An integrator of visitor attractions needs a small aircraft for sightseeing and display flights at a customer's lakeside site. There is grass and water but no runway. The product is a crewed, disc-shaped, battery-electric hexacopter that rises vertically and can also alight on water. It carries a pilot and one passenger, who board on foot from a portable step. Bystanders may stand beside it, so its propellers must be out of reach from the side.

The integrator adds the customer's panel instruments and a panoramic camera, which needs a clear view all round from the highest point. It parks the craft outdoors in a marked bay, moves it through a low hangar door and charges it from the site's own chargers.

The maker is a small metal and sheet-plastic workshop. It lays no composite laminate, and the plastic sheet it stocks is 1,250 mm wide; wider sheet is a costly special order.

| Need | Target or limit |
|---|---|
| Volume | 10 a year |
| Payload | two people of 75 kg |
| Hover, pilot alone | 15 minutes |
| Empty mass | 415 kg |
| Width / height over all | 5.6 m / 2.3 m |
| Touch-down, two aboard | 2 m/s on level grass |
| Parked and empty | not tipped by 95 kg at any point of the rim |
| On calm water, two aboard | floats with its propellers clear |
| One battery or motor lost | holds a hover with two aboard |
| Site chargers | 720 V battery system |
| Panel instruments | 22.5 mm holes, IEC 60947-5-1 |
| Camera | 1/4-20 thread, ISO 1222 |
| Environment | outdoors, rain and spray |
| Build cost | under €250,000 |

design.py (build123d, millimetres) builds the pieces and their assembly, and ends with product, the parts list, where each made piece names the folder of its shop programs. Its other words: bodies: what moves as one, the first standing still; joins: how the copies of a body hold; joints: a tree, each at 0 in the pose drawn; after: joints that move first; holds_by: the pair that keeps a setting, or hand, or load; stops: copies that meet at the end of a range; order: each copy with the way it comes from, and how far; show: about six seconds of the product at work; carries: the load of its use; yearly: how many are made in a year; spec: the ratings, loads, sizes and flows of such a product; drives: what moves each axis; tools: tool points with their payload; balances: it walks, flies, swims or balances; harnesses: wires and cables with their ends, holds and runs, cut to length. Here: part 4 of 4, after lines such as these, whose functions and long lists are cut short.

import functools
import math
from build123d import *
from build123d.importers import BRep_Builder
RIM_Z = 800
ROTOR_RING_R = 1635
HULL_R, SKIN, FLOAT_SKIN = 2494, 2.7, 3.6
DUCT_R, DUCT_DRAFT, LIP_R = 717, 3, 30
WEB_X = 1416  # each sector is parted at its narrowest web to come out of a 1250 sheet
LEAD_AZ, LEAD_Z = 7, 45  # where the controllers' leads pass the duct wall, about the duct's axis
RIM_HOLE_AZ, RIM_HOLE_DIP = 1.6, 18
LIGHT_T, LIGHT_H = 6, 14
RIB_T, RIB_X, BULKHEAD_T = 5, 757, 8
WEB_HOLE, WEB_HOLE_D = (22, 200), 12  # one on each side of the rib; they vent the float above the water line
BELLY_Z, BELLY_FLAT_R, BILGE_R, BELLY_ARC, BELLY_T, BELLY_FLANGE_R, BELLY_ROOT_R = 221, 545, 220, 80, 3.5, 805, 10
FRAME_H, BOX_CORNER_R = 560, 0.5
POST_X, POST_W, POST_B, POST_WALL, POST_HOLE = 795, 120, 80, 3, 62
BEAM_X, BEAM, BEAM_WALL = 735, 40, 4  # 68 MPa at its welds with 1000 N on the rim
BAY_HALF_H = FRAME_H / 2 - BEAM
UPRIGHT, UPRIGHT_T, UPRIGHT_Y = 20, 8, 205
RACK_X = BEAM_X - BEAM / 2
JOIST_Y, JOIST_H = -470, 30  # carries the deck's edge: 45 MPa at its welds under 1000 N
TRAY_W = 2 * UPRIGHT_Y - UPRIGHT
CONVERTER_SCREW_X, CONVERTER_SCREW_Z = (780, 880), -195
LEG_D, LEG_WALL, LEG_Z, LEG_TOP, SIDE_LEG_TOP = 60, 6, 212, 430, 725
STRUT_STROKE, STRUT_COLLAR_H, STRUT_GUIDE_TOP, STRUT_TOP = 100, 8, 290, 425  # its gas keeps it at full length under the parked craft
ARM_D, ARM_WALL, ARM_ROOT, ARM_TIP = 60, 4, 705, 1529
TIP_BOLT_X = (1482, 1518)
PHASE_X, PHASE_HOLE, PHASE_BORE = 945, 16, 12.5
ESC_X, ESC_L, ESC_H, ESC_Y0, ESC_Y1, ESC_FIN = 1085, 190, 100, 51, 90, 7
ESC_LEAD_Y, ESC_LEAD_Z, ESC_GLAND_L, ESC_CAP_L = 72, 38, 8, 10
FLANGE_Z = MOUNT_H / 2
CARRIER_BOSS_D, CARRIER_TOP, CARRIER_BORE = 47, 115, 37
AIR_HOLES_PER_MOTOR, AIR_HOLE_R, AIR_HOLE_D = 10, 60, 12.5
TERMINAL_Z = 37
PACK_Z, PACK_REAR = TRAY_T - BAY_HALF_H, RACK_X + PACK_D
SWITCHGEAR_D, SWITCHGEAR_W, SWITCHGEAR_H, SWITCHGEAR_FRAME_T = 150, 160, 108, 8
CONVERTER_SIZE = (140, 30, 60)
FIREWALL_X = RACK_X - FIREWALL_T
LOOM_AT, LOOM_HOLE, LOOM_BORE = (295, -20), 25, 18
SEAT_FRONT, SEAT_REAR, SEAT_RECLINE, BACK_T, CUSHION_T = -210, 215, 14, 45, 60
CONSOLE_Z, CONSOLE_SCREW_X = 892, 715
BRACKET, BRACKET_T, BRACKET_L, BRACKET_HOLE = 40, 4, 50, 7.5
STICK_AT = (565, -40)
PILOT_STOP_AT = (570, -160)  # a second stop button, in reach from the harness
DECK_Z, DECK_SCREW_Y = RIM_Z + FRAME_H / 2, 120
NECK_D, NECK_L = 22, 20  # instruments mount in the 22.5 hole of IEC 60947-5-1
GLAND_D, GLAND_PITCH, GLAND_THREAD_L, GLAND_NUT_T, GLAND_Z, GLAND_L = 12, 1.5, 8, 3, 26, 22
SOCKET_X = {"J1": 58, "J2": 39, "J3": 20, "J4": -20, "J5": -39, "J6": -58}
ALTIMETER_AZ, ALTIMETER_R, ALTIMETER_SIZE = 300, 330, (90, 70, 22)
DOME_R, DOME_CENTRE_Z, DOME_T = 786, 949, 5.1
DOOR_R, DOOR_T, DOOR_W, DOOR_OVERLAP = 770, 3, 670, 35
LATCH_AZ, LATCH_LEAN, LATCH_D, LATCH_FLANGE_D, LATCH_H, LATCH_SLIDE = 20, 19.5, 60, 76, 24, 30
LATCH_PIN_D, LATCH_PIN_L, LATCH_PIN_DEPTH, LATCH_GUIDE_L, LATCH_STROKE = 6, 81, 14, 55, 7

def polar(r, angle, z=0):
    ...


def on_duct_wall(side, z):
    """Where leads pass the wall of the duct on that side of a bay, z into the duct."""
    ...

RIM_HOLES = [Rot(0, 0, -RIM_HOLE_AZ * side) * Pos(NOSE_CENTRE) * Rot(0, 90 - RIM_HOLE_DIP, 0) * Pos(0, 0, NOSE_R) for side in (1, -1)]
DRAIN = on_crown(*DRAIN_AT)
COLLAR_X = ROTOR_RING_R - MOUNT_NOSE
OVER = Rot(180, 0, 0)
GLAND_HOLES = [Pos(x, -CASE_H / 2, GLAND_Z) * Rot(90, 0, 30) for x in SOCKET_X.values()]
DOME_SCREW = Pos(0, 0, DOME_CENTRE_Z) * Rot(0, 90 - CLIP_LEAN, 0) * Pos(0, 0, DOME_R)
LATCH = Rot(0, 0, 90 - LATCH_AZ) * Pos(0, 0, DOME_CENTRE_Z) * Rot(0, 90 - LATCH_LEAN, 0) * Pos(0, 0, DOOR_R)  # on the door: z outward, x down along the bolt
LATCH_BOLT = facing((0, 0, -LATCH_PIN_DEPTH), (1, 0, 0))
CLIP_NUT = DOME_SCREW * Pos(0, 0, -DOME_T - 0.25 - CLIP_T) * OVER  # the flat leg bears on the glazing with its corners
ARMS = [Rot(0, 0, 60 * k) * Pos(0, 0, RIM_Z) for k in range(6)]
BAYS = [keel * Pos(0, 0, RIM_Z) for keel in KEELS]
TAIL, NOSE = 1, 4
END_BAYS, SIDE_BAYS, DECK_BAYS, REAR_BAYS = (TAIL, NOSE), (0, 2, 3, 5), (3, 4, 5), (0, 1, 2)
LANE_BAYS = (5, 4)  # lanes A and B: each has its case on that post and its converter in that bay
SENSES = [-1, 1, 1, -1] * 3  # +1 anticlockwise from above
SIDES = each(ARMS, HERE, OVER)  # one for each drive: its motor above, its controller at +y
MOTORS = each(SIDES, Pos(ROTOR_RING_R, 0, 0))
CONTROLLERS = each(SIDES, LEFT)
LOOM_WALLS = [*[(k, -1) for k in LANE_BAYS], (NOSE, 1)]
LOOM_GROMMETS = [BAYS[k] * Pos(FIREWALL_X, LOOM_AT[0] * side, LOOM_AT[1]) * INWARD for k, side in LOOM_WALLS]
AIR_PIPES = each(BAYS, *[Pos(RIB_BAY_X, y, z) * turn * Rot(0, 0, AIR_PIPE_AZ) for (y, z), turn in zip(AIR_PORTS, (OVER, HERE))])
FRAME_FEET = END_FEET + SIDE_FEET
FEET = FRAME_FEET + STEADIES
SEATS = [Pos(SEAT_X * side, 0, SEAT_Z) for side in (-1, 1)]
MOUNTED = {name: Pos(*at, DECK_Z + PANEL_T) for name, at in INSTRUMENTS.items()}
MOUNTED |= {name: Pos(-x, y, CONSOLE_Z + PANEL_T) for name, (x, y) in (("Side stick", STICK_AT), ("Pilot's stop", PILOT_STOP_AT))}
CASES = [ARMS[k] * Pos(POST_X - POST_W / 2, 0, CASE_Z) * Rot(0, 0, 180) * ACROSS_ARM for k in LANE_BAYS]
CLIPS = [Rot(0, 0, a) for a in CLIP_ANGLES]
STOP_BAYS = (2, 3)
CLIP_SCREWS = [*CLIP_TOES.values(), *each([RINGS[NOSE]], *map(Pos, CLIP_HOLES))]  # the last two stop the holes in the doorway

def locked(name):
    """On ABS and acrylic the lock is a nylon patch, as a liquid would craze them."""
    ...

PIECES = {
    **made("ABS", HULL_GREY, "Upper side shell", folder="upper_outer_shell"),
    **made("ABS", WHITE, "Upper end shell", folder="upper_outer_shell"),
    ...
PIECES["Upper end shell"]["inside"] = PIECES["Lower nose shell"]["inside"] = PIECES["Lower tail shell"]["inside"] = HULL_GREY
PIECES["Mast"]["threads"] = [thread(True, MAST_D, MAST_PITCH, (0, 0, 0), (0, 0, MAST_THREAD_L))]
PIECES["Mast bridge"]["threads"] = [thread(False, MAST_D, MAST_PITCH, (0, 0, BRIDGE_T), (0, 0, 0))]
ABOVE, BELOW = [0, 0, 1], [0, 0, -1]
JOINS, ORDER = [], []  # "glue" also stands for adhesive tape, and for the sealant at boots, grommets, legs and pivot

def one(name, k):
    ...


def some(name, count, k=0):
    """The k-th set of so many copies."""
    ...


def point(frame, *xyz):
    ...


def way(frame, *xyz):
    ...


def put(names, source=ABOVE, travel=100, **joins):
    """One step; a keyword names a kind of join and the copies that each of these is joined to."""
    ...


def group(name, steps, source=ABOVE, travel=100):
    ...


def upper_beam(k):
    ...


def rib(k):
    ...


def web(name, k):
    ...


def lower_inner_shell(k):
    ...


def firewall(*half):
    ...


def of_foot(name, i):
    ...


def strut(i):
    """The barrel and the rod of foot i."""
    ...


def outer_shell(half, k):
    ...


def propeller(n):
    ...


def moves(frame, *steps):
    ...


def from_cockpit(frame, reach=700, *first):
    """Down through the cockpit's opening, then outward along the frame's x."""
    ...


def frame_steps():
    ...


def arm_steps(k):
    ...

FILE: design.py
def drive_steps():
    for k, arm in enumerate(ARMS):
        yield from group(f"arm {k + 1}", list(arm_steps(k)), way(arm, 1, 0, 0), 400)
        for n, side in ((2 * k, ABOVE), (2 * k + 1, BELOW)):
            yield put(one("Root cap", n), way(arm, -1, 0, 0) if side == ABOVE else BELOW, clamp=[one("Arm tube", k)])
            yield put(some(locked("Root cap screw"), 2, n), side)
        yield put(one("Root pin", k), way(arm, 0, 1, 0), press=[one("Post", k), one("Arm tube", k)])
        yield put(one("Arm plug", k), way(arm, -1, 0, 0), press=[one("Arm tube", k)])


def rack_steps():
    """Done while the frame is open all round."""
    for i, k in enumerate(LANE_BAYS):
        yield put(one("Converter", i), way(BAYS[k], 1, 0, 0), 200)
        yield put(some(locked("Converter screw"), 2, i), way(BAYS[k], 0, 1, 0))
    for k, bay in enumerate(BAYS):
        yield from (put(firewall(k, side), from_cockpit(bay, 450, (-90, -80 * side, -40))) for side in (-1, 1))
        yield put(some(locked("Firewall screw"), 4, k), way(bay, -1, 0, 0))
        yield put(one("Contactor box", k), from_cockpit(bay, 500))
        yield put(some(locked("Box screw"), 2, k), way(bay, -1, 0, 0))
    yield from (put(one("Loom grommet", i), way(place, 0, 0, 1), 20, glue=[one("Loom firewall", i)]) for i, place in enumerate(LOOM_GROMMETS))


def pack_steps():
    """A pack comes out the same way, under the consoles and the deck; for the four at the sides the seat is lifted out first."""
    for k, bay in enumerate(BAYS):
        yield put(one("Battery", k), from_cockpit(bay))
        yield put(one("Hatch", k), from_cockpit(bay))
        yield put(some(locked("Rack screw"), 4, k), from_cockpit(bay))
    for k, bay in enumerate(BAYS):
        path = from_cockpit(bay, 500, (-95, 0, 0), (0, 85, 0)) if k == NOSE - 1 else from_cockpit(bay)  # one goes round the stick and the pilot's stop button
        yield put(one("Plug hatch", k), path)
        yield put(some(locked("Hatch screw"), 4, k), path)


def avionics_steps():
    for i, place in enumerate(CASES):
        case, board, nuts, out = one("Avionics case", i), one("Carrier board", i), some("Gland nut", 7, i), way(place, 0, 0, 1)
        steps = [put(case), put([*some("Board insert", 4, i), *some("Lid insert", 6, i)], out, press=[case]),
                 put(some("Cable gland", 6, i), BELOW), put(one("Breather", i), way(place, -1, 0, 0)),
                 put(nuts[:-1], [[0, 0, 15], [60 * v for v in out]]), put(nuts[-1], [[15 * v for v in way(place, 1, 0, 0)], [60 * v for v in out]]),
                 *group(f"board {i + 1}", [put(board), put(one("Flight computer", i), out, solder=[board])], out), put(some(locked("Board screw"), 4, i), out)]
        yield from group(f"avionics {i + 1}", steps, out)
        yield put(some(locked("Case screw"), 2, i), out)


def lid_steps():
    for i, place in enumerate(CASES):
        lid, path = one("Avionics lid", i), from_cockpit(ARMS[LANE_BAYS[i]], 500)
        yield from group(f"lid {i + 1}", [put(one("Avionics gasket", i), glue=[lid]), put(lid, way(place, 0, 0, 1))], path)
        yield put(some(locked("Lid screw"), 6, i), path)


def shell_steps(half, source):
    """An inner shell brings the strap of each seam whose other shell is still to come."""
    for k in range(6):
        nose, inner = k == NOSE, one("Upper inner shell", k) if half == "Upper" else lower_inner_shell(k)
        ends = [one("Rim bulkhead", k), one("Rim bulkhead", (k + 1) % 6), *some("Walkway rib", 2 * nose)]
        boots = [one("Arm boot", k), one("Arm boot", (k + 1) % 6)]
        straps = [one("Seam strap", 2 * arm + (half == "Lower")) for arm in (k, (k + 1) % 6)]
        shell = put(inner, source, 700, glue=[rib(k), web("frame", k), *boots, *straps, *some("Inner seam strip", 2, k)])
        yield from group(f"{half.lower()} inner shell {k + 1}", [shell, put(straps[k > 0:], [-v for v in source], 400)], source, 700) if k < 5 else [shell]
        yield put(outer_shell(half, k), source, 700, glue=[rib(k), web("bulkhead", k), *ends, one("Rim seam strip", k), *some("Outer seam strip", 2, k)])


def steady_steps(k):
    """The bolts through the bulkhead are bedded in the cleats' adhesive, so the float stays tight."""
    i, bay = END_BAYS.index(k), BAYS[k]
    leg, left, right, outward = one("Steady leg", i), way(bay, 0, 1, 0), way(bay, 0, -1, 0), way(bay, 1, 0, 0)
    yield put(leg, BELOW, 500, glue=[rib(k)])
    yield put(one("Steady bung", i), BELOW, 250, glue=[leg])
    yield from (put(cleat, side, glue=[web("frame", k)]) for cleat, side in zip(some("Steady cleat", 2, i), (left, right)))
    yield put(some("Steady bolt", 2, i), left)
    yield put(some("Steady nut", 2, i), right)
    yield put(some("Cleat washer", 4, i), outward)
    yield put(some("Cleat bolt", 4, i), outward)
    yield put(some("Cleat nut", 4, i), way(bay, -1, 0, 0))


def hull_steps():
    for k, bay in enumerate(BAYS):
        plate, inward = one("Air plate", k), way(bay, -1, 0, 0)
        pipes = [put(plate, glue=[rib(k)]), put(some("Air pipe", 2, k), way(bay, 1, 0, 0), weld=[plate]), put(some("Air gasket", 2, k), inward, glue=[plate])]
        yield from group(f"rib {k + 1}", [put(rib(k), glue=some("Rib lug", 2, k)), put(web("bulkhead", k), travel=600, glue=[rib(k)]),
                                          put(web("frame", k), travel=600, glue=[rib(k), web("bulkhead", k)]), *(steady_steps(k) if k in END_BAYS else []),
                                          put(one("Buoyancy cube", k), way(bay, 0, 1, 0), 400, glue=[rib(k)]), *group(f"air pipes {k + 1}", pipes, inward, 300)], way(bay, 1, 0, 0), 1100)
        for name, side in (("Rib washer", -1), ("Rib bolt", -1), ("Rib nut", 1)):
            yield from (put(copy, [[50 * v for v in way(bay, 0, side, 0)], [0, 0, z]]) for copy, z in zip(some(name, 2, k), (-400, 400)))
        yield put(one("Rim seam strip", k), way(bay, 1, 0, 0), glue=[rib(k)])
    yield from shell_steps("Lower", BELOW)
    yield from (put(one("Signal grommet", 12 + i), way(BAYS[NOSE] * OVER * hole, 0, 0, 1), glue=[outer_shell("Lower", NOSE)]) for i, hole in enumerate(RIM_HOLES))
    yield from (put(one("Air sleeve", n), way(pipe, 1, 0, 0), 60, glue=[one("Air pipe", n), lower_inner_shell(n // 2)]) for n, pipe in enumerate(AIR_PIPES))
    yield put(some("Rim bulkhead", 6), travel=500)
    yield put([*some("Outer seam strip", 12), *some("Inner seam strip", 12)], travel=500)
    yield put(some("Walkway rib", 2), travel=500)
    yield put("Inner tread-1", glue=[rib(NOSE), one("Upper inner shell", NOSE)])
    yield put("Outer tread-1", glue=[rib(NOSE), *some("Walkway rib", 2), outer_shell("Upper", NOSE)])
    yield from shell_steps("Upper", ABOVE)
    for k, bay in enumerate(BAYS):
        for i, side in enumerate((-1, 1)):
            yield put(one("Power grommet", 2 * k + i), way(bay * on_duct_wall(side, LEAD_Z), 0, 0, 1), 20, glue=[one("Upper inner shell", k)])
            yield put(one("Signal grommet", 2 * k + i), way(bay * on_duct_wall(side, -LEAD_Z), 0, 0, 1), 20, glue=[lower_inner_shell(k)])
        yield put(one("Drain plug", k), way(bay * OVER * DRAIN, 0, 0, 1), press=[outer_shell("Lower", k)])
    yield put("Light strip-1", "wound", glue=[outer_shell(half, k) for half in ("Upper", "Lower") for k in range(6)])  # one length, laid round the rim and butted
    yield put("Camera pad-1", [0, -1, 0], glue=[outer_shell("Lower", NOSE)])
    yield put("Nose camera-1", [0, -1, 0], glue=["Camera pad-1"])


def belly_steps():
    belly = [put("Belly-1", glue=[lower_inner_shell(k) for k in range(6)]), put("Radar altimeter-1", travel=300, glue=["Belly-1"]), put("Drain plug-7", BELOW, press=["Belly-1"])]
    yield from group("belly", belly, BELOW, 300)
    yield from (put(of_foot("Leg boot", i), BELOW, 150, glue=["Belly-1", of_foot("Leg", i)]) for i in range(len(FRAME_FEET)))
    yield from (put(boot, BELOW, 350, glue=[lower_inner_shell(k), leg]) for k, boot, leg in zip(END_BAYS, some("Leg boot", 2, 1), some("Steady leg", 2)))
    for i, place in enumerate(FEET):
        pad, seal = of_foot("Foot pad", i), [put(one("Leg seal", i), travel=220)] if i < len(FRAME_FEET) else []
        foot = [put(strut(i)), *seal, put(one("Buffer", i), BELOW), put(pad, BELOW),
                put(one(locked("Pad screw"), i), BELOW), put(of_foot("Foot sole", i), BELOW, glue=[pad])]
        yield from group(f"foot {i + 1}", foot, BELOW, 250)
        yield put(one("Leg bolt", i), way(place, 0, 1, 0))
        yield put(one("Leg nut", i), way(place, 0, -1, 0), 50)


def cockpit_steps():
    yield put("Floor-1", [[0, 0, 200], [0, 300, 0], [0, 0, 700]])
    yield put(some("Floor washer", 3))
    yield put(some(locked("Floor screw"), 3))
    for i, k in enumerate(SIDE_BAYS):
        yield put(one("Console ledge", i), from_cockpit(BAYS[k]))
        yield put(some(locked("Ledge screw"), 2, i), from_cockpit(BAYS[k]))
    nuts = some("Panel nut", len(MOUNTED))
    yield put("Console-1", [[0, 0, 5], [-200, 0, 0], [0, 0, 400]])
    yield from group("stick console", [put("Stick console-1"), put(["Side stick-1", "Stop button-2"]), put(nuts[-2:], BELOW)], [[0, 0, 5], [200, 0, 0], [0, 0, 400]])
    yield put(some(locked("Console screw"), 6), travel=60)
    yield from (put(some("Console nut", 3, i), [[0, 0, -20], [-300 * side, 0, 0], [0, 0, 400]]) for i, side in enumerate((1, -1)))
    instruments = ["Radio-1", "Display-1", "Mode panel-1", "Key switch-1", "Stop button-1", *some("Satellite receiver", 2)]
    yield from group("deck", [put("Deck-1"), put(instruments), put(nuts[:-2], BELOW)], [[0, 0, 16], [0, 330, 0], [0, 0, 200]])
    yield put(some("Deck washer", 4))
    yield put(some(locked("Deck screw"), 4))


def seat_steps():
    yield put(some("Belt eye", 4), [0, -1, 0], 30)
    yield put("Mast bridge-1", travel=900)
    yield put(some(locked("Bridge screw"), 2))
    for i in range(2):
        yield put(one("Seat", i), travel=900)
        yield put(some("Seat washer", 4, i))
        yield put(some(locked("Seat screw"), 4, i))
        yield put(one("Seat belt", i), "threaded")
    yield put(some(locked("Belt bolt"), 4), [0, 1, 0], 70)

def ring_steps(k):
    segment, packer = one("Dome ring segment", k), one("Track packer", k)
    yield put(segment)
    yield put([*some("Ring nut", 2, k), *[one("Ring nut", 12 + i) for i, bay in enumerate(STOP_BAYS) if bay == k]], BELOW, press=[segment])
    yield put(packer, glue=[segment])
    yield put(one("Door track", k), glue=[packer])
    yield put(some("Track rivet", 3, k))  # they go in plain and are squeezed; drawn as set
    yield put(one("Ring tape", k), BELOW, glue=[segment, one("Upper inner shell", k)])
    if k == NOSE:
        yield put(some("Sill post", 4), BELOW, glue=[segment])
        yield put("Sill plate-1", glue=[segment])


def glazing_steps():
    """The dome keeps its gasket and clips, and lifts off with them."""
    yield put("Dome-1")
    yield put("Dome gasket-1", "wound", glue=["Dome-1"])  # laid by hand off the roll
    yield put("Door seal-1", "wound", glue=["Dome-1"])  # likewise
    for i, clip in enumerate(CLIPS):
        nut = put(one("Clip nut", i), way(clip * CLIP_NUT, 0, 0, 1), 20, press=[one("Dome clip", i)])
        yield from group(f"clip {i + 1}", [put(one("Dome clip", i)), nut], BELOW)
        yield from (put(one(name, i), way(clip * DOME_SCREW, 0, 0, 1)) for name in ("Dome washer", locked("Dome screw")))


def dome_steps():
    for k in range(6):
        yield from group(f"ring {k + 1}", list(ring_steps(k)))
    yield put(some(locked("Door stop"), 2))
    yield from group("door", [put("Door shoe-1"), put("Door-1", glue=["Door shoe-1"])], [[0, 14, 0], [0, 0, 700]])
    yield put(["Door latch-1", "Door latch pin-1"], moves(LATCH, (0, 0, -4), (-26, 0, 0), (0, 0, -4), (-12, 0, 0), (0, 0, -20), (-100, 0, -80)) + [[0, -750, 0], [0, 0, 700]])
    JOINS.append(["Door latch-1", "Door-1", "glue"])
    yield from group("dome", list(glazing_steps()), travel=700)
    yield put(some(locked("Clip screw"), len(CLIP_SCREWS)))
    yield put(some("Ring eye", 2))
    yield put("Door pivot-1", glue=["Dome-1"])
    yield put("Pivot washer-1", BELOW)
    yield put(one(locked("Pivot nut"), 0), BELOW)
    yield put("Mast lock nut-1", [[0, 0, 1000], [0, -1200, 0]])
    yield put("Mast-1", travel=1400)
    yield put("Mast seal-1", travel=200, press=["Mast-1"])
    yield put("Mast camera-1")


def propeller_steps():
    for n, motor in enumerate(MOTORS):
        out = way(motor, 0, 0, 1)
        yield from group(f"propeller {n + 1}", [put(propeller(n)), put(one("Hub cap", n), out), put(some(locked("Hub screw"), 6, n), out)], out, 300)


ORDER += [*frame_steps(), *drive_steps(), *rack_steps(), *avionics_steps(), *hull_steps(), *belly_steps(), *cockpit_steps(),
          *lid_steps(), *pack_steps(), *seat_steps(), *dome_steps(), *propeller_steps()]


# ---------------------------------------------------------------- wiring

# Rails
#   720 V: six packs of 10 Ah with 100 A fuses, free of the frame. Each feeds, through its contactor box and two 50 A fuses, the clockwise rotor of the duct beside it
#     and the anticlockwise rotor of the duct opposite, so a lost pack leaves no roll, pitch or yaw. A drive takes 22 A in a hover with two aboard, 33 A with a pack lost and the rest low, and 60 A for seconds.
#   24 V: two lanes that share no part or net, each with a 150 W converter on a pack of its own, a board and a computer; A takes 2.4 A, B 3.5 A. 3.3 V: on each board, 1 A.
# Loads and inputs
#   Motors: "Phases n" from controller n. Controller n: "Power n", and "Signal n" with its CAN and logic supply, both from its box. Pack monitors and fans: "Monitor k".
#   Boxes: "Bus A" and "Bus B" (J6) run round the ring in opposite ways; either one alone feeds, commands and arms all six.
#   Key and deck stop button: "Switches" (J2). Stick and pilot's stop button: "Stick" (J1). Each has a pole or channel for each lane; either button drops all contactors.
#   Converters: "Converter feed", "Supply" (J5); the key switches them on. Instruments: "Instruments" (J3) and "Deck link". Altimeter: J4 of A. Light strip: J4 of B. Camera: the display.
# Every screen's drain wire shares a GND pin. "tape" stands for a bonded tie mount with its tie

SOCKET_PINS = {
    "J1": ("GND", "STICK_H", "LOOP_MID", "STICK_24V", "STICK_L", "ARM"), "J2": ("GND", "KEY", "LOOP", "LOOP_MID"), "J3": ("GND", "DECK_H", "DECK_24V", "DECK_L"),
    "J4": ("GND", "AUX_H", "AUX_24V", "AUX_L"), "J5": ("GND", "ON", "SUPPLY", "GND"), "J6": ("GND", "BUS_H", "GND", "BUS_24V", "BUS_L", "ARM"),
}
BOX_SOCKETS = {"bus A": ("M12 8", 735, 212), "bus B": ("M12 8", 735, 172), "signal": ("M8 4", 735, 135), "drive": ("M40 2", 785, 150),
               "pack": ("M40 2", 840, 150), "feed": ("M17 2", 835, 205), "monitor": ("M8 4", 845, 145)}  # plug, x, z
BUS_CABLE, STICK_CABLE = ("6x0.25 screened twisted pair cable", 6.1), ("6x0.14 screened twisted pair cable", 5)
DECK_CABLE, SIGNAL_CABLE = ("4x0.25 screened twisted pair cable", 5.3), ("4x0.14 screened twisted pair cable", 4.4)
SUPPLY_CABLE, SWITCH_CABLE, LIGHT_CABLE = ("3x0.75 cable", 5.7), ("4x0.25 cable", 4.8), ("2x0.34 cable", 4.4)
CORE_COLOURS = {"24V": "red", "SUPPLY": "red", "H": "white", "L": "blue", "GND": "black", "ARM": "yellow", "ON": "green", "KEY": "green", "LOOP": "brown", "MID": "violet"}
DRIVE_AMPS, ARM_AMPS = 33, 0.6
POWER_LEVELS, SIGNAL_LEVELS = (140, 105, 88, 62), (118, 85, 66, 42)  # on the way to the opposite duct: behind a post, across a bay, and both again
THIN, THICK = 3.5, 7  # from a face to the middle of what is tied to it
JACKET_L = 25  # beyond the last tie of a cable that is split up
PLUS_X, MINUS_X, PLUS_Y, MINUS_Y = (1, 0, 0), (-1, 0, 0), (0, 1, 0), (0, -1, 0)
WALLS_FITTED, CASES_FITTED, HULL_OPEN, CONSOLES_FITTED, DECK_FITTED = "Loom grommet-3", one(locked("Case screw"), 3), "Air sleeve-12", "Console nut-6", one(locked("Deck screw"), 3)
UNDER_DECK = Pos(0, 0, DECK_Z)


def end(copy, by, frame, at, out, row=None, **more):
    return {"on": copy, "by": by, "at": point(frame, *at), "out": way(frame, *out), **({"row": way(frame, *row)} if row else {}), **more}


def tape(copy, frame, at, along, by="tape", **more):
    return {"by": by, "on": copy, "at": point(frame, *at), "along": way(frame, *along), **more}


def bush(copy, place, z=-SKIN / 2, **more):
    return {"by": copy, "at": point(place, 0, 0, z), "along": way(place, 0, 0, 1), **more}


def led(frame, *points):
    return [point(frame, *at) for at in points]


def harness(name, after, ends, *runs, cover=None, **leads):
    """A run lists ends by their names, holds, free lengths, and the points where it is led."""
    holds = {f"hold {i + 1}": stop for i, stop in enumerate(stop for run in runs for stop in run if isinstance(stop, dict))}
    names = iter(holds)
    runs = [[next(names) if isinstance(stop, dict) else stop for stop in run] for run in runs]
    return {"name": name, "after": after, "ends": ends, "holds": holds, "runs": [{"via": run, "cover": cover} if cover else run for run in runs], **leads}


def colour(net):
    return CORE_COLOURS[net.split("_")[-1]]


def can_cores(name, amps):
    """Nets and their amps, in the pin order of DroneCAN."""
    return {f"{name}_24V": amps, f"{name}_H": 0.02, f"{name}_L": 0.02, "GND": amps}


def cable(size, cores, circuit, socket=None):
    """From the end "from" to the end "to". Pins count up, but at a board they are those of its socket."""
    first = [(f"{net}>{net}_{circuit}", SOCKET_PINS[socket].index(net)) if socket else (f"{net}_{circuit}", i) for i, net in enumerate(cores)]
    rows = [[name, str(pin + 1), str(i + 1), colour(net), cores[net]] for i, (net, (name, pin)) in enumerate(zip(cores, first))]
    return [{"kind": size[0], "d": size[1], "from": "from", "to": "to", "cores": rows}]


def tails(cores, circuit, **plugs):
    """The cores of a stripped cable go on to these plugs."""
    return [[f"{net}_{circuit}", f"to.{list(cores).index(net) + 1}", f"{plug}.{i + 1}", f"AWG26 {colour(net)}", cores[net]] for plug, nets in plugs.items() for i, net in enumerate(nets)]


def power_wires(name, size, amps):
    return [[f"{name}{pole}", f"from.{pin}", f"to.{pin}", f"{size} silicone 1000 V orange", amps] for pin, pole in ((1, "+"), (2, "-"))]


def board_end(lane, socket):
    return {"board": one("Carrier board", lane), "ref": socket, "keyed": "it reaches only the socket over its gland", "fitted_in_place": True}


def from_board(lane, socket):
    i = list(SOCKET_X).index(socket)
    return ["from", 49.5, bush(one("Cable gland", 6 * lane + i), CASES[lane] * GLAND_HOLES[i], GLAND_L / 2)]


def jacket_end(hold):
    return {"by": "strip", "at": [a + JACKET_L * b for a, b in zip(hold["at"], hold["along"])], "along": hold["along"]}


def box_end(k, side, socket):
    plug, x, z = BOX_SOCKETS[socket]
    return end(one("Contactor box", k), plug, BAYS[k], (x, SWITCHGEAR_W / 2 * side, z), (0, side, 0), keyed="coded insert")


def controller_end(n, z, **more):
    """Power enters by the upper gland, the phases by the middle one, the signal by the lower."""
    return end(one("Motor controller", n), "screw", ARMS[n // 2], (ESC_X - ESC_L / 2 - ESC_GLAND_L, ESC_LEAD_Y * (-1) ** n, z), MINUS_X, PLUS_Y, **more)


def neck(copy, name, pins, x, **more):
    """A socket in the foot of an instrument's neck."""
    return end(copy, f"JST PA {pins}", MOUNTED[name], (x, 0, -NECK_L), BELOW, PLUS_Y, keyed="numbered sleeve", after=DECK_FITTED, **more)


def on_upright(k, side, z, off=THIN):
    return tape(one("Upright", 2 * k + (side > 0)), BAYS[k], (RACK_X + UPRIGHT_T + off, UPRIGHT_Y * side, z), PLUS_Y)


def round_post(k, length, z, next_z, off=THIN):
    """Behind post k and on to the first upright of bay k."""
    x, y = POST_X + POST_W / 2 + off, POST_B / 2 + off
    return [length, point(ARMS[k], x, -y, z), tape(one("Post", k), ARMS[k], (x, 0, z), PLUS_Y), 248, point(ARMS[k], x, y, z), on_upright(k, -1, next_z, off)]


def through_firewall(k, side, y, z):
    """Fire sealant fills the grommet round its cables."""
    return tape(one("Loom grommet", LOOM_WALLS.index((k, side))), BAYS[k], (FIREWALL_X + 1, LOOM_AT[0] * side + y, LOOM_AT[1] + z), PLUS_X, "glue")


def on_firewall(k, y, z, along, **more):
    return tape(firewall(k, 1 if y > 0 else -1), BAYS[k], (FIREWALL_X - THIN, y, z), along, **more)


def on_deck(x, y, along):
    return tape("Deck-1", UNDER_DECK, (x, y, -THIN), along, after=DECK_FITTED)


def under_joist(x):
    return tape("Deck joist-1", UNDER_DECK, (x, JOIST_Y, -JOIST_H - THIN), PLUS_Y)


def phase_harness(n):
    """The controller on an arm's +y side drives the clockwise rotor."""
    k, side = n // 2, (-1) ** n
    m = 2 * k + SENSES[2 * k:].index(-side)
    arm, up, terminal = ARMS[k], (-1) ** m, ROTOR_RING_R - AIR_HOLE_R
    trefoil = dict(zip("UVW", [polar(3.1, a) for a in (0, 120, 240)]))
    ends = {"motor": end(one("Motor stator", m), "lead", SIDES[m], (terminal, 0, TERMINAL_Z), BELOW, pins={pin: point(SIDES[m], terminal - at.X, at.Y, TERMINAL_Z) for pin, at in trefoil.items()}),
            "controller": controller_end(n, 0, pins={pin: point(arm, ESC_X - ESC_L / 2 - ESC_GLAND_L, ESC_LEAD_Y * side + at.X, at.Y) for pin, at in trefoil.items()})}
    in_tube = led(arm, (terminal - 8, 0, 10 * up), (COLLAR_X, 0, 5 * up), *[(x, 0, 12 * up) for x in (*reversed(TIP_BOLT_X), ESC_X)], (PHASE_X + 35, -8 * side, 10 * up))
    return {"name": f"Phases {n + 1}", "after": one("Motor controller", n), "ends": ends, "holds": {"grommet": bush(one("Phase grommet", n), CONTROLLERS[n] * Pos(PHASE_X, 0, ARM_D / 2))},
            "runs": [["motor", 696, *in_tube, "grommet"], {"via": ["grommet", 66, point(arm, PHASE_X + 11, (ESC_LEAD_Y - 11) * side, 0), "controller"], "cover": "sleeve"}],
            "wires": [[f"{pin}{n + 1}", f"motor.{pin}", f"controller.{pin}", f"AWG10 silicone 1000 V {shade}", DRIVE_AMPS] for pin, shade in zip("UVW", ("black", "blue", "grey"))]}


def to_controller(k, i, n, name, z, pitch):
    """The grommet on side i of bay k, and the end at controller n, which is connected once the hull is shut."""
    wall = one(name, 2 * k + i)
    return bush(wall, BAYS[k] * on_duct_wall(2 * i - 1, math.copysign(LEAD_Z, z)), after=wall), controller_end(n, z, after=wall, pitch=pitch)


def round_the_ring(k, length, levels, off):
    """From bay k behind two posts and across two bays."""
    for bay, first, high, low in (((k + 1) % 6, length, *levels[:2]), ((k + 2) % 6, 248, *levels[2:])):
        yield from [*round_post(bay, first, high, low, off), 2 * UPRIGHT_Y + 2, on_upright(bay, 1, low, off)]


def drive_harnesses(k):
    """Box k feeds the +y controller of arm k and the -y controller of the arm opposite. A sleeve shields the power leads from chafing, grit and fingers."""
    last = (k + 2) % 6
    near, far = BAYS[k], BAYS[last]
    power = ([275, *led(near, (785, -265, 112), (805, -352, 50))], [*round_the_ring(k, 280, POWER_LEVELS, THICK), 230, point(far, 770, 320, 50)])
    signal = ([420, *led(near, (748, -160, 122), (772, -215, 60), (778, -250, -38), (795, -340, -52))],
              [100, on_upright(k, 1, BOX_SOCKETS["signal"][2]), *round_the_ring(k, 245, SIGNAL_LEVELS, THIN), 255, *led(far, (755, 275, 25), (795, 345, -38))])
    for i, (bay, n) in enumerate(((k, 2 * k), (last, (2 * k + 7) % 12))):
        wall, controller = to_controller(bay, i, n, "Power grommet", ESC_LEAD_Z, 6.6)
        yield harness(f"Power {n + 1}", HULL_OPEN, {"from": box_end(k, 2 * i - 1, "drive"), "to": controller}, ["from", *power[i], wall, 67, "to"],
                      cover="sleeve", wires=power_wires(f"DRIVE{n + 1}", "10 mm2", DRIVE_AMPS))
        wall, controller = to_controller(bay, i, n, "Signal grommet", -ESC_LEAD_Z, 1.3)
        yield harness(f"Signal {n + 1}", HULL_OPEN, {"from": box_end(k, 2 * i - 1, "signal"), "to": controller}, ["from", *signal[i], wall, 66, "to"],
                      cables=cable(SIGNAL_CABLE, can_cores("ESC", 0.05), f"DRIVE{n + 1}"))


def pack_harnesses(k):
    """A pack's two leads go in with it, and are plugged through the hand windows."""
    bay, pack, fitted = BAYS[k], one("Battery", k), some(locked("Rack screw"), 4, k)[-1]
    yield harness(f"Pack {k + 1}", fitted, {"from": end(pack, "lead", bay, (PACK_REAR, 90, 0), PLUS_X, PLUS_Y, pitch=8), "to": box_end(k, 1, "pack")},
                  ["from", 390, *led(bay, (1000, 110, 30), (980, 185, 100), (895, 230, 145)), "to"], cover="orange braid", wires=power_wires(f"PACK{k + 1}", "16 mm2", 2 * DRIVE_AMPS))
    yield harness(f"Monitor {k + 1}", fitted, {"from": end(pack, "lead", bay, (PACK_REAR, -60, 0), PLUS_X, PLUS_Y, pitch=1.3), "to": box_end(k, -1, "monitor")},
                  ["from", 325, *led(bay, (990, -80, 50), (905, -160, 128)), "to"], cables=cable(SIGNAL_CABLE, can_cores("BMS", 0.05), f"PACK{k + 1}"))


BUS_CORES = can_cores("BUS", 0.9) | {"ARM": ARM_AMPS}


def bus_harnesses(lane):
    k, letter = LANE_BAYS[lane], "AB"[lane]
    bay, socket = BAYS[k], f"bus {letter}"
    z = BOX_SOCKETS[socket][2]
    beam = [tape(upper_beam(k), bay, (BEAM_X + 10, 120 * side, BAY_HALF_H - THIN), PLUS_Y) for side in (-1, 1)]
    length, *rest = (415, point(bay, 750, -235, 228), beam[0], 242, beam[1], 116, point(bay, 741, 157, 204)) if lane else (315, on_upright(k, -1, z), 86)
    run = [*from_board(lane, "J6"), 150, point(bay, 660, -298, 2), through_firewall(k, -1, 0, 5), length, *led(bay, (758, -295, 30), (760, -285, 150)), *rest, "to"]
    yield harness(f"Bus {letter}", CASES_FITTED, {"from": board_end(lane, "J6"), "to": box_end(k, 2 * lane - 1, socket)}, run, cables=cable(BUS_CABLE, BUS_CORES, letter, "J6"))
    for k in range(5):
        yield harness(f"Bus {letter} link {k + 1}", CASES_FITTED, {"from": box_end((k - 1) % 6, 1, socket), "to": box_end(k, -1, socket)},
                      ["from", 86, on_upright((k - 1) % 6, 1, z), *round_post(k, 245, z, z), 86, "to"], cables=cable(BUS_CABLE, BUS_CORES, letter))


def converter_harnesses(lane):
    k, letter, converter = LANE_BAYS[lane], "AB"[lane], one("Converter", lane)
    bay, y, top = BAYS[k], -TRAY_W / 2 - 12, CONVERTER_SCREW_Z + CONVERTER_SIZE[2] / 2
    supply, feed = (end(converter, "lead", bay, (x, y, top), ABOVE, PLUS_X, pitch=2.5) for x in CONVERTER_SCREW_X)
    yield harness(f"Converter feed {letter}", CASES_FITTED, {"from": box_end(k, -1, "feed"), "to": feed}, ["from", 440, *led(bay, (845, -212, 150), (870, -218, 0)), "to"],
                  cover="orange braid", wires=power_wires(f"FEED_{letter}", "AWG18", 0.3))
    run = [*from_board(lane, "J5"), 170, *led(bay, (637, -306, 12), (675, -292, -21)), through_firewall(k, -1, 4.3, -2.5), 200, *led(bay, (748, -280, -50), (770, -225, -105)), "to"]
    yield harness(f"Supply {letter}", CASES_FITTED, {"from": board_end(lane, "J5"), "to": supply}, run, cables=cable(SUPPLY_CABLE, {"SUPPLY": 3.5, "GND": 3.5, "ON": 0.01}, letter, "J5"))


def to_the_nose(side):
    """From the nose bay's firewall along the duct's wall and the rib, and out under the rim."""
    bay, y, i = BAYS[NOSE], (RIB_T / 2 + THIN) * side, side < 0
    wall = polar(ROTOR_RING_R, 30 * side, LOOM_AT[1]) - polar(DUCT_R + SKIN + THIN + 1, 47 * side)
    rib_ties = [tape(rib(NOSE), bay, (x, y, z), along) for x, z, along in [(1045, 80, ABOVE), (1215, 250, PLUS_X), (1600, 210, PLUS_X), (1950, 150, (5, 0, -1)), (2250, 128, PLUS_X)]]
    return [225, tape(lower_inner_shell(NOSE), bay, wall, polar(1, -43 * side)), 380, point(bay, 1030, 90 * side, -12), rib_ties[0], 305, point(bay, 1065, y, 205), rib_ties[1],
            400, point(bay, WEB_X, WEB_HOLE[0] * side, WEB_HOLE[1]), rib_ties[2], 360, rib_ties[3], 305, rib_ties[4],
            318, *led(bay, (2350, 30 * side, 70), (2420, 62 * side, -10)), bush(one("Signal grommet", 12 + i), bay * OVER * RIM_HOLES[i])]


def aux_harnesses():
    bay, arm, bottom = BAYS[NOSE], Rot(0, 0, ALTIMETER_AZ), BELLY_Z + BELLY_T
    bilge = polar(BILGE_R - BELLY_T - THIN, -45)
    run = [*from_board(0, "J4"), 255, point(arm, 692, 20, RIM_Z), tape(one("Post", LANE_BAYS[0]), arm, (POST_X - POST_W / 2 - THIN, 20, RIM_Z - 160), BELOW),
           400, point(arm, 715, 15, RIM_Z - FRAME_H / 2), tape("Belly-1", arm, (BELLY_FLAT_R + bilge.X, 0, BELLY_Z + BILGE_R + bilge.Y), (-1, 0, -1)),
           220, point(arm, 620, 0, bottom + 18), tape("Belly-1", arm, (500, 0, bottom + THIN), MINUS_X), 100, "to"]
    altimeter = end("Radar altimeter-1", "M8 4", arm, (ALTIMETER_R + ALTIMETER_SIZE[0] / 2, 0, bottom + 12), PLUS_X)
    yield harness("Altimeter", "Leg nut-4", {"from": board_end(0, "J4"), "to": altimeter}, run, cables=cable(SIGNAL_CABLE, can_cores("AUX", 0.1), "A", "J4"))
    run = [*from_board(1, "J4"), 205, *led(bay, (616, -325, 22), (632, -303, -18)), through_firewall(NOSE, -1, -4.3, -2.5), *to_the_nose(-1),
           115, *led(bay, (HULL_R + 12, -95, -48), (HULL_R + 3, -130, -38)), "to"]
    strip = end("Light strip-1", "lead", bay * Rot(0, 0, -2 * RIM_HOLE_AZ), (HULL_R + LIGHT_T / 2, 0, -LIGHT_H / 2), BELOW, PLUS_Y, pitch=2, after="Light strip-1")
    yield harness("Light", HULL_OPEN, {"from": board_end(1, "J4"), "to": strip}, run, cables=cable(LIGHT_CABLE, {"AUX_24V": 1.9, "GND": 1.9}, "B", "J4"))
    run = ["from", 185, point(UNDER_DECK, 445, -432, -52), under_joist(400), 320, *led(UNDER_DECK, (335, -545, -10), (296, -660, -8)), on_firewall(NOSE, LOOM_AT[0], 200, BELOW),
           270, *led(bay, (700, 295, 90), (672, 295, 15)), through_firewall(NOSE, 1, 0, -5), *to_the_nose(1), 65, point(bay, HULL_R + 17, 60, -46), "to"]
    camera = end("Nose camera-1", "lead", bay, (HULL_R + 24, 25, -48), PLUS_Y, ABOVE, pitch=1.3, after="Nose camera-1")
    yield harness("Camera", HULL_OPEN, {"from": neck("Display-1", "Display", 4, -5, fitted_in_place=True), "to": camera}, run, cables=cable(SIGNAL_CABLE, can_cores("VIDEO", 0.1), "CAMERA"))


def up_to_deck(lane, socket, y, length, *loop):
    """From a gland round a loop, which sheds drips, and up the firewall, whose tie mounts go on before the cases."""
    k = LANE_BAYS[lane] - 1
    return [*from_board(lane, socket), length, *led(BAYS[k], *loop), on_firewall(k, y, 130, ABOVE, after=WALLS_FITTED), 81, on_firewall(k, y, 210, ABOVE, after=WALLS_FITTED)]


SWITCH_CORES = {"GND": 0.01, "KEY": 0.01, "LOOP": ARM_AMPS, "LOOP_MID": ARM_AMPS}
STICK_CORES = can_cores("STICK", 0.05) | {"LOOP_MID": ARM_AMPS, "ARM": ARM_AMPS}
DECK_CORES = can_cores("DECK", 0.8)


def deck_harnesses(lane):
    letter, x = "AB"[lane], 5 - 10 * lane
    antenna = neck(one("Satellite receiver", 1 - lane), f"Antenna {2 - lane}", 4, x)
    across = [408, point(UNDER_DECK, -400, -568, -5), on_deck(-140, -545, PLUS_X), 175, point(UNDER_DECK, -40, -528, -50)] if lane else [128, on_deck(160, -665, MINUS_X), 195, point(UNDER_DECK, 40, -660, -50)]
    yield harness(f"Instruments {letter}", CONSOLES_FITTED, {"from": board_end(lane, "J3"), "to": antenna},
                  [*up_to_deck(lane, "J3", 232, 352, (612, 322, 15), (648, 260, -18), (700, 234, 20)), *across, "to"], cables=cable(DECK_CABLE, DECK_CORES, letter, "J3"))
    across = [355, point(UNDER_DECK, -390, -595, -5), on_deck(-180, -595, PLUS_X), 343, on_deck(160, -595, PLUS_X)] if lane else [140, on_deck(190, -635, PLUS_Y)]
    ends = {"from": board_end(lane, "J2"), "to": jacket_end(across[-1]), "key": neck("Key switch-1", "Key switch", 2, x), "stop": neck("Stop button-1", "Stop button", 2, x)}
    yield harness(f"Switches {letter}", CONSOLES_FITTED, ends, [*up_to_deck(lane, "J2", 250, 286, (634, 305, 15), (682, 263, 5)), *across, JACKET_L + 0.5, "to"],
                  ["to", 125, point(UNDER_DECK, 258 + x, -570, -36), "stop"], ["to", 165, under_joist(230 + 2 * x), 175, point(UNDER_DECK, 228 + x, -345, -40), "key"],
                  cables=cable(SWITCH_CABLE, SWITCH_CORES, letter, "J2"), wires=tails(SWITCH_CORES, letter, key=("GND", "KEY"), stop=("LOOP", "LOOP_MID")))


def deck_links():
    """Lane A's instrument bus goes on from neck to neck."""
    chain = [("Satellite receiver-2", "Antenna 2"), ("Mode panel-1", "Mode panel"), ("Radio-1", "Radio"), ("Display-1", "Display")]
    ways = ([280, point(UNDER_DECK, 20, -620, -48), under_joist(150), 225, point(UNDER_DECK, 275, -405, -55)], [245, point(UNDER_DECK, 390, -350, -60)], [175, point(UNDER_DECK, 462, -365, -60)])
    for i, (first, second, stops) in enumerate(zip(chain, chain[1:], ways)):
        yield harness(f"Deck link {i + 1}", DECK_FITTED, {"from": neck(*first, 4, -5), "to": neck(*second, 4, 5)}, ["from", *stops, "to"], cables=cable(SIGNAL_CABLE, DECK_CORES, "A"))


def stick_harness(lane):
    """Along the firewalls and a console ledge, above the way of the packs; lane A passes under the arm at lane B's case."""
    letter, x, k, z = "AB"[lane], 5 - 10 * lane, NOSE - 1, 57 + 22 * lane
    console, ledge = Pos(0, 0, CONSOLE_Z), one("Console ledge", SIDE_BAYS.index(k))
    run = [*from_board(lane, "J1"), 235, *led(BAYS[LANE_BAYS[lane] - 1], (655, 270, 28), (690, 215, 50))]
    if not lane:
        run += [on_firewall(NOSE, 130, 70, MINUS_Y), 262, on_firewall(NOSE, -130, 70, MINUS_Y), 345, *led(BAYS[NOSE], (695, -240, 45), (670, -285, -65)),
                tape(one("Post", NOSE), ARMS[NOSE], (POST_X - POST_W / 2 - THIN, 0, -85), MINUS_Y), 330, *led(BAYS[k], (685, 270, -65), (690, 228, 35))]
    first, second = (tape(ledge, BAYS[k], (FIREWALL_X - BRACKET_T - THIN, y, z), MINUS_Y) for y in (140, 0))
    last = tape("Stick console-1", console, (-PILOT_STOP_AT[0] + 3 * x - 15, -225, -THIN), PLUS_Y)
    run += [first, 141, second, 175 + 4 * x, point(BAYS[k], 675, -75, z - 4), last, JACKET_L + 0.1, "to"]
    ends = {"from": board_end(lane, "J1"), "to": jacket_end(last), "stick": neck("Side stick-1", "Side stick", 4, x), "stop": neck("Stop button-2", "Pilot's stop", 2, x)}
    return harness(f"Stick {letter}", DECK_FITTED, ends, run, ["to", 80, point(console, -PILOT_STOP_AT[0] + x, -172, -36), "stop"], ["to", 195, point(console, -STICK_AT[0] + 4 * x, -65, -40), "stick"],
                   cables=cable(STICK_CABLE, STICK_CORES, letter, "J1"), wires=tails(STICK_CORES, letter, stick=can_cores("STICK", 0), stop=("LOOP_MID", "ARM")))


HARNESSES = [
    *[phase_harness(n) for n in range(12)],
    *[leads for k in range(6) for leads in (*pack_harnesses(k), *drive_harnesses(k))],
    *[leads for lane in range(2) for leads in (*converter_harnesses(lane), *bus_harnesses(lane), *deck_harnesses(lane), stick_harness(lane))],
    *aux_harnesses(),
    *deck_links(),
]

# ---------------------------------------------------------------- product

ROTOR_NAMES = [f"{level} rotor {k + 1}" for k in range(6) for level in ("upper", "lower")]
TURNING = {"Bearing inner ring": 2, "Bearing spacer": 1, "Bell spacer": 1, "Motor bell": 1, "Motor rotor": 1, "Motor shaft": 1, "Shaft washer": 1, "Shaft nut": 1, "Hub cap": 1, locked("Hub screw"): 6}
FOOT_NAMES = ["tail foot", "nose foot", "left foot", "right foot", "tail steady", "nose steady"]
RATED_TORQUE, PEAK_TORQUE, TOP_RPM, OCCUPANT_KG = 60, 100, 4000, 75


def spin(turns):
    return {name: 360 * turns * sense for name, sense in zip(ROTOR_NAMES, SENSES)}


product = {
    "name": "Crewed amphibious disc hexacopter eVTOL aircraft",
    "yearly": 10,
    "pieces": PIECES,
    "bodies": {
        "airframe": ["Hub plate-1"],
        **{name: [propeller(n), *[copy for piece, count in TURNING.items() for copy in some(piece, count, n)]] for n, name in enumerate(ROTOR_NAMES)},
        **{name: [strut(i)[1], one("Buffer", i), of_foot("Foot pad", i), of_foot("Foot sole", i), one(locked("Pad screw"), i)] for i, name in enumerate(FOOT_NAMES)},
        "door": ["Door-1", "Door shoe-1", "Door latch-1"],
        "latch": ["Door latch pin-1"],
    },
    "joins": JOINS,
    "joints": [
        *[{"name": name, "type": "hinge", "on": "airframe", "moves": name, "at": point(motor, 0, 0, (FLANGE_Z + CARRIER_TOP) / 2), "axis": ABOVE} for name, motor in zip(ROTOR_NAMES, MOTORS)],
        {"name": "door", "type": "hinge", "on": "airframe", "moves": "door", "at": [0, 0, DOME_CENTRE_Z + DOOR_R], "axis": ABOVE, "range": [-180, 0],
         "after": {"latch": LATCH_STROKE}, "holds_by": ["Door latch pin-1", "Dome ring segment-2"]},  # each segment has its slot; shut, the bolt drops into the one at the nose
        {"name": "latch", "type": "slide", "on": "door", "moves": "latch", "at": point(LATCH * LATCH_BOLT, 0, 0, LATCH_SLIDE), "axis": way(LATCH, -1, 0, 0), "range": [0, LATCH_STROKE]},
        *[{"name": name, "type": "slide", "on": "airframe", "moves": name, "at": point(foot, 0, 0, LEG_Z), "axis": ABOVE, "range": [0, STRUT_STROKE],
           "holds_by": strut(i)} for i, (name, foot) in enumerate(zip(FOOT_NAMES, FEET))],
    ],
    "stops": [*[{"joint": "door", "at": at, "between": ["Door shoe-1", one(locked("Door stop"), i)]} for i, at in enumerate((0, -180))],
              *[{"joint": "latch", "at": at, "between": ["Door latch pin-1", "Door latch-1"]} for at in (0, LATCH_STROKE)],
              *[{"joint": name, "at": at, "between": strut(i)[::-1]} for i, name in enumerate(FOOT_NAMES) for at in (0, STRUT_STROKE)]],
    "drives": [{"joint": name, "by": [one("Motor stator", n), one("Motor rotor", n)], "rated": RATED_TORQUE, "peak": PEAK_TORQUE, "speed": 6 * TOP_RPM, "brake": False} for n, name in enumerate(ROTOR_NAMES)],
    "tools": [{"on": one("Seat", i), "at": point(seat, 0, 0, CUSHION_T), "payload_kg": OCCUPANT_KG} for i, seat in enumerate(SEATS)],
    "carries": [{"on": [one("Seat", i)], "newtons": 1000} for i in range(2)],
    "balances": True,
    "harnesses": HARNESSES,
    "order": ORDER,
    "show": [
        {"move": {"latch": LATCH_STROKE}, "seconds": 0.3},
        {"move": {"door": -180}, "seconds": 1.2},
        {"move": {"latch": 0}, "seconds": 0.3},
        {"light": True, "seconds": 0.2},
        {"move": spin(3), "seconds": 3, "steady": True},
    ],
    # Watts, hours and rpm are those of a hover with the pilot alone.
    "spec": {"size": [5000, 5000, None], "grams": 415000, "volts": 720, "watts": 161000, "run_hours": 0.25, "rpm": 2900, "use": "vehicle, outdoor, wet"},
}
